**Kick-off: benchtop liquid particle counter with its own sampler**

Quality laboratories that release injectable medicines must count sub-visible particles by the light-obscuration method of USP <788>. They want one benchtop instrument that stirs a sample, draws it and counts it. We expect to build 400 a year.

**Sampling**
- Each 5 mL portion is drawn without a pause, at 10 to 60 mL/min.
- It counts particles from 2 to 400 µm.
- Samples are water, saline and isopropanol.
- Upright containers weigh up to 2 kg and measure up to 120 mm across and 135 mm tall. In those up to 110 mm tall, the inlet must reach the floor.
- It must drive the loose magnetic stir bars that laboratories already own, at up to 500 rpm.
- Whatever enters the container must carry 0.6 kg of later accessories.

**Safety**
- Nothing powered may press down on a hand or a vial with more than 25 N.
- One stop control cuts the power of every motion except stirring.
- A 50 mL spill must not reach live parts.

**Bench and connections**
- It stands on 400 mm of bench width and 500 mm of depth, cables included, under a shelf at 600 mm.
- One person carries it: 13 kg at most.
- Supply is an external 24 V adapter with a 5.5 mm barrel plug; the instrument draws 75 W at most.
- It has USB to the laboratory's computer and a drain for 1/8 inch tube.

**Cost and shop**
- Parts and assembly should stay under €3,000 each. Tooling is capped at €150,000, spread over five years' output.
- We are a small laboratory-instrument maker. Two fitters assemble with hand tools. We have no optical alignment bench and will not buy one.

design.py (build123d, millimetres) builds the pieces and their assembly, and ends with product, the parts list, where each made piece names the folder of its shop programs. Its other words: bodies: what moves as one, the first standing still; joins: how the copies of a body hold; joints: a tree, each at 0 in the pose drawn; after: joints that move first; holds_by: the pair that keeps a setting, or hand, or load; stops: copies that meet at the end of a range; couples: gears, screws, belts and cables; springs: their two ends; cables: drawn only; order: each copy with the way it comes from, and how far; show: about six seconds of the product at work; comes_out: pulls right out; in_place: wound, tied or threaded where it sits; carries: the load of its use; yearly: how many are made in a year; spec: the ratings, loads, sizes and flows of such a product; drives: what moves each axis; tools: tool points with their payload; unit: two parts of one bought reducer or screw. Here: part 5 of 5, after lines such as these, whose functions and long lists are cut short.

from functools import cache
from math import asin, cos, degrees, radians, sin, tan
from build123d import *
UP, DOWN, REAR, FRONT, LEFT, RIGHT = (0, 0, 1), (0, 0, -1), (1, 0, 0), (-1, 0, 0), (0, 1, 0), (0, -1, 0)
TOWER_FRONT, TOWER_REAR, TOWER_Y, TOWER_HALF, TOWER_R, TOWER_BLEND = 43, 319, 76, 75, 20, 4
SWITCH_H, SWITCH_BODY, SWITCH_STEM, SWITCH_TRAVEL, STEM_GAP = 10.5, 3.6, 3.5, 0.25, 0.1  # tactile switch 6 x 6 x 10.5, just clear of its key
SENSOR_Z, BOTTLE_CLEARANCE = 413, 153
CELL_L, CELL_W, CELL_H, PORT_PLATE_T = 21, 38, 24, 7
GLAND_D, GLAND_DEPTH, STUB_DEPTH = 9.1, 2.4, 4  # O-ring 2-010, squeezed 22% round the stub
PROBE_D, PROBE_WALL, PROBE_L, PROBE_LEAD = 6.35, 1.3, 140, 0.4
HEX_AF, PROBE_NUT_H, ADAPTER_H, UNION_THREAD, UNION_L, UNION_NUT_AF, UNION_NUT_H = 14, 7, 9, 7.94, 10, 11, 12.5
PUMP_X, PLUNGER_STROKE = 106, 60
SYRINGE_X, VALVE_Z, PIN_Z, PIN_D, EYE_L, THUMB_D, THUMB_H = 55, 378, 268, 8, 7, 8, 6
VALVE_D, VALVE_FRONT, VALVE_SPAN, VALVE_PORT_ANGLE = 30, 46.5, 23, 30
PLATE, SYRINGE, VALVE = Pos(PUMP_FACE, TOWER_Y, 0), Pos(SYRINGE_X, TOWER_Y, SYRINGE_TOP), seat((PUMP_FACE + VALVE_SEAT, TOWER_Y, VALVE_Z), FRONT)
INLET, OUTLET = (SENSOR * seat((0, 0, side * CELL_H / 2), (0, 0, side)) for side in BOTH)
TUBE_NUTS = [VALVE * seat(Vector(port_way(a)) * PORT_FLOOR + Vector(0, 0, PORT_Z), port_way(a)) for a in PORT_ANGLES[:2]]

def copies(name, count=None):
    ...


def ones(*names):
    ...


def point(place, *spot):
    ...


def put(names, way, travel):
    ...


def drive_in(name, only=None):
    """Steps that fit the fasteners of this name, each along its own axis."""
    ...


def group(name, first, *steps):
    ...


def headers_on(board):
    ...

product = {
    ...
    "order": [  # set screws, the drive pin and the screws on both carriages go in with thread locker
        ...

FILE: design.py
        group("sensor", "Flow cell-1", put("Port seal-1", DOWN, 5), put("Port seal-2", UP, 5), put("Port plate-1", DOWN, 10), put("Port plate-2", UP, 10), *drive_in("Port screw"),
              *[put(name, FRONT, 12) for name in ones("Back window", "Cell shim", "Cell window", "Window seal", "Window ring") + copies("Disc spring", 2)], put("@laser", FRONT, 12), put("@detector", REAR, 12),
              *drive_in("Mount screw"), put("Wire sleeve-1", REAR, 45), put("@front cover", FRONT, 70), put(copies("Short spacer", 2), REAR, 10), put("Sensor board-1", REAR, 10), put(copies("Long spacer", 2), REAR, 10),
              put("Rear sleeve-1", REAR, 95), put("Rear cap-1", REAR, 10), put("Sensor socket-1", REAR, 15), *drive_in("Rear cap screw"), put("Outlet adapter-1", UP, 15), put("Union nut-1", UP, 12)),
        put("@sensor", FRONT, 115), put("Clamp screw-1", UP, 16), put("@probe", DOWN, 15), put("Probe nut-1", DOWN, 140),
        put(["Sensor plug-1", "Cable boot-1"], REAR, 12), put("Inlet plug-1", REAR, 12),
        group("stirrer", ["Stirrer motor-1", "Stirrer rotor-1"], put("Magnet carrier-1", UP, 15), *drive_in("Carrier screw"), *drive_in("Drive magnet")),
        group("dock board", "Dock board-1", put(headers_on("Dock board-1"), UP, 10)),
        group("dock tray", "Dock tray-1", *drive_in("Dock board post"), *drive_in("Guide nut"), put("Dock plug-1", LEFT, 15), *drive_in("Dock plug screw"), *drive_in("Dock plug nut"),
              put("@dock board", UP, 25), *drive_in("Dock board screw"), *drive_in("Catch magnet")),
        group("dock", "Dock shell-1", *drive_in("Clamp insert"), *drive_in("Stirrer insert"), put("@stirrer", DOWN, 80), *drive_in("Stirrer screw"), put("@dock tray", DOWN, 30),
              put("Dock guide-1", FRONT, 10), put("Dock guide-2", REAR, 10), *drive_in("Guide screw")),
        put("@dock", RIGHT, 175),
    ],
    "show": [
        {"move": {"dock": 90}, "seconds": 0.6}, {"move": {"dock": 0}, "seconds": 0.6},
        {"move": {"position key": SWITCH_TRAVEL}, "seconds": 0.1}, {"move": {"position key": 0}, "seconds": 0.1},
        {"move": {"lift": -BOTTLE_CLEARANCE + 5, "stirrer": 720}, "seconds": 1.5},
        {"move": {"plunger": -PLUNGER_STROKE, "stirrer": 1440}, "seconds": 1.5},
        {"move": {"valve": 180 - VALVE_PORT_ANGLE, "stirrer": 1620}, "seconds": 0.4},
        {"move": {"plunger": 0, "lift": 0, "stirrer": 2340}, "seconds": 1.5},
        {"move": {"valve": 0}, "seconds": 0.4},
    ],
    "spec": {"size": [None, 343, 482], "grams": 10850, "volts": 24, "watts": 75,
             "loads": [{"on": "Drive pin-1", "newtons": 150, "way": UP, "at": (SYRINGE_X + EYE_L / 2, TOWER_Y, PIN_Z)}, {"on": "Sensor holder-1", "newtons": 15, "way": DOWN}],
             "work": [{"drive": "plunger", "by": "motor", "out": "plunger", "travel": PLUNGER_STROKE, "newtons": 70, "rated": 150}],
             "flows": [{"of": "water", "bar": 1, "in": point(INLET, 0, 0, PROBE_L - STUB_DEPTH - 2), "out": point(OUTLET, 0, 0, PORT_PLATE_T + ADAPTER_H), "bore": 0.4},  # the slit passes particles of 400 um
                       {"of": "water", "bar": 1, "in": point(TUBE_NUTS[1], 0, 0, 0.5), "out": point(SYRINGE, 0, 0, -1), "open": {"valve": 0}, "shut": {"valve": 75}, "bore": 1.2}]},
}
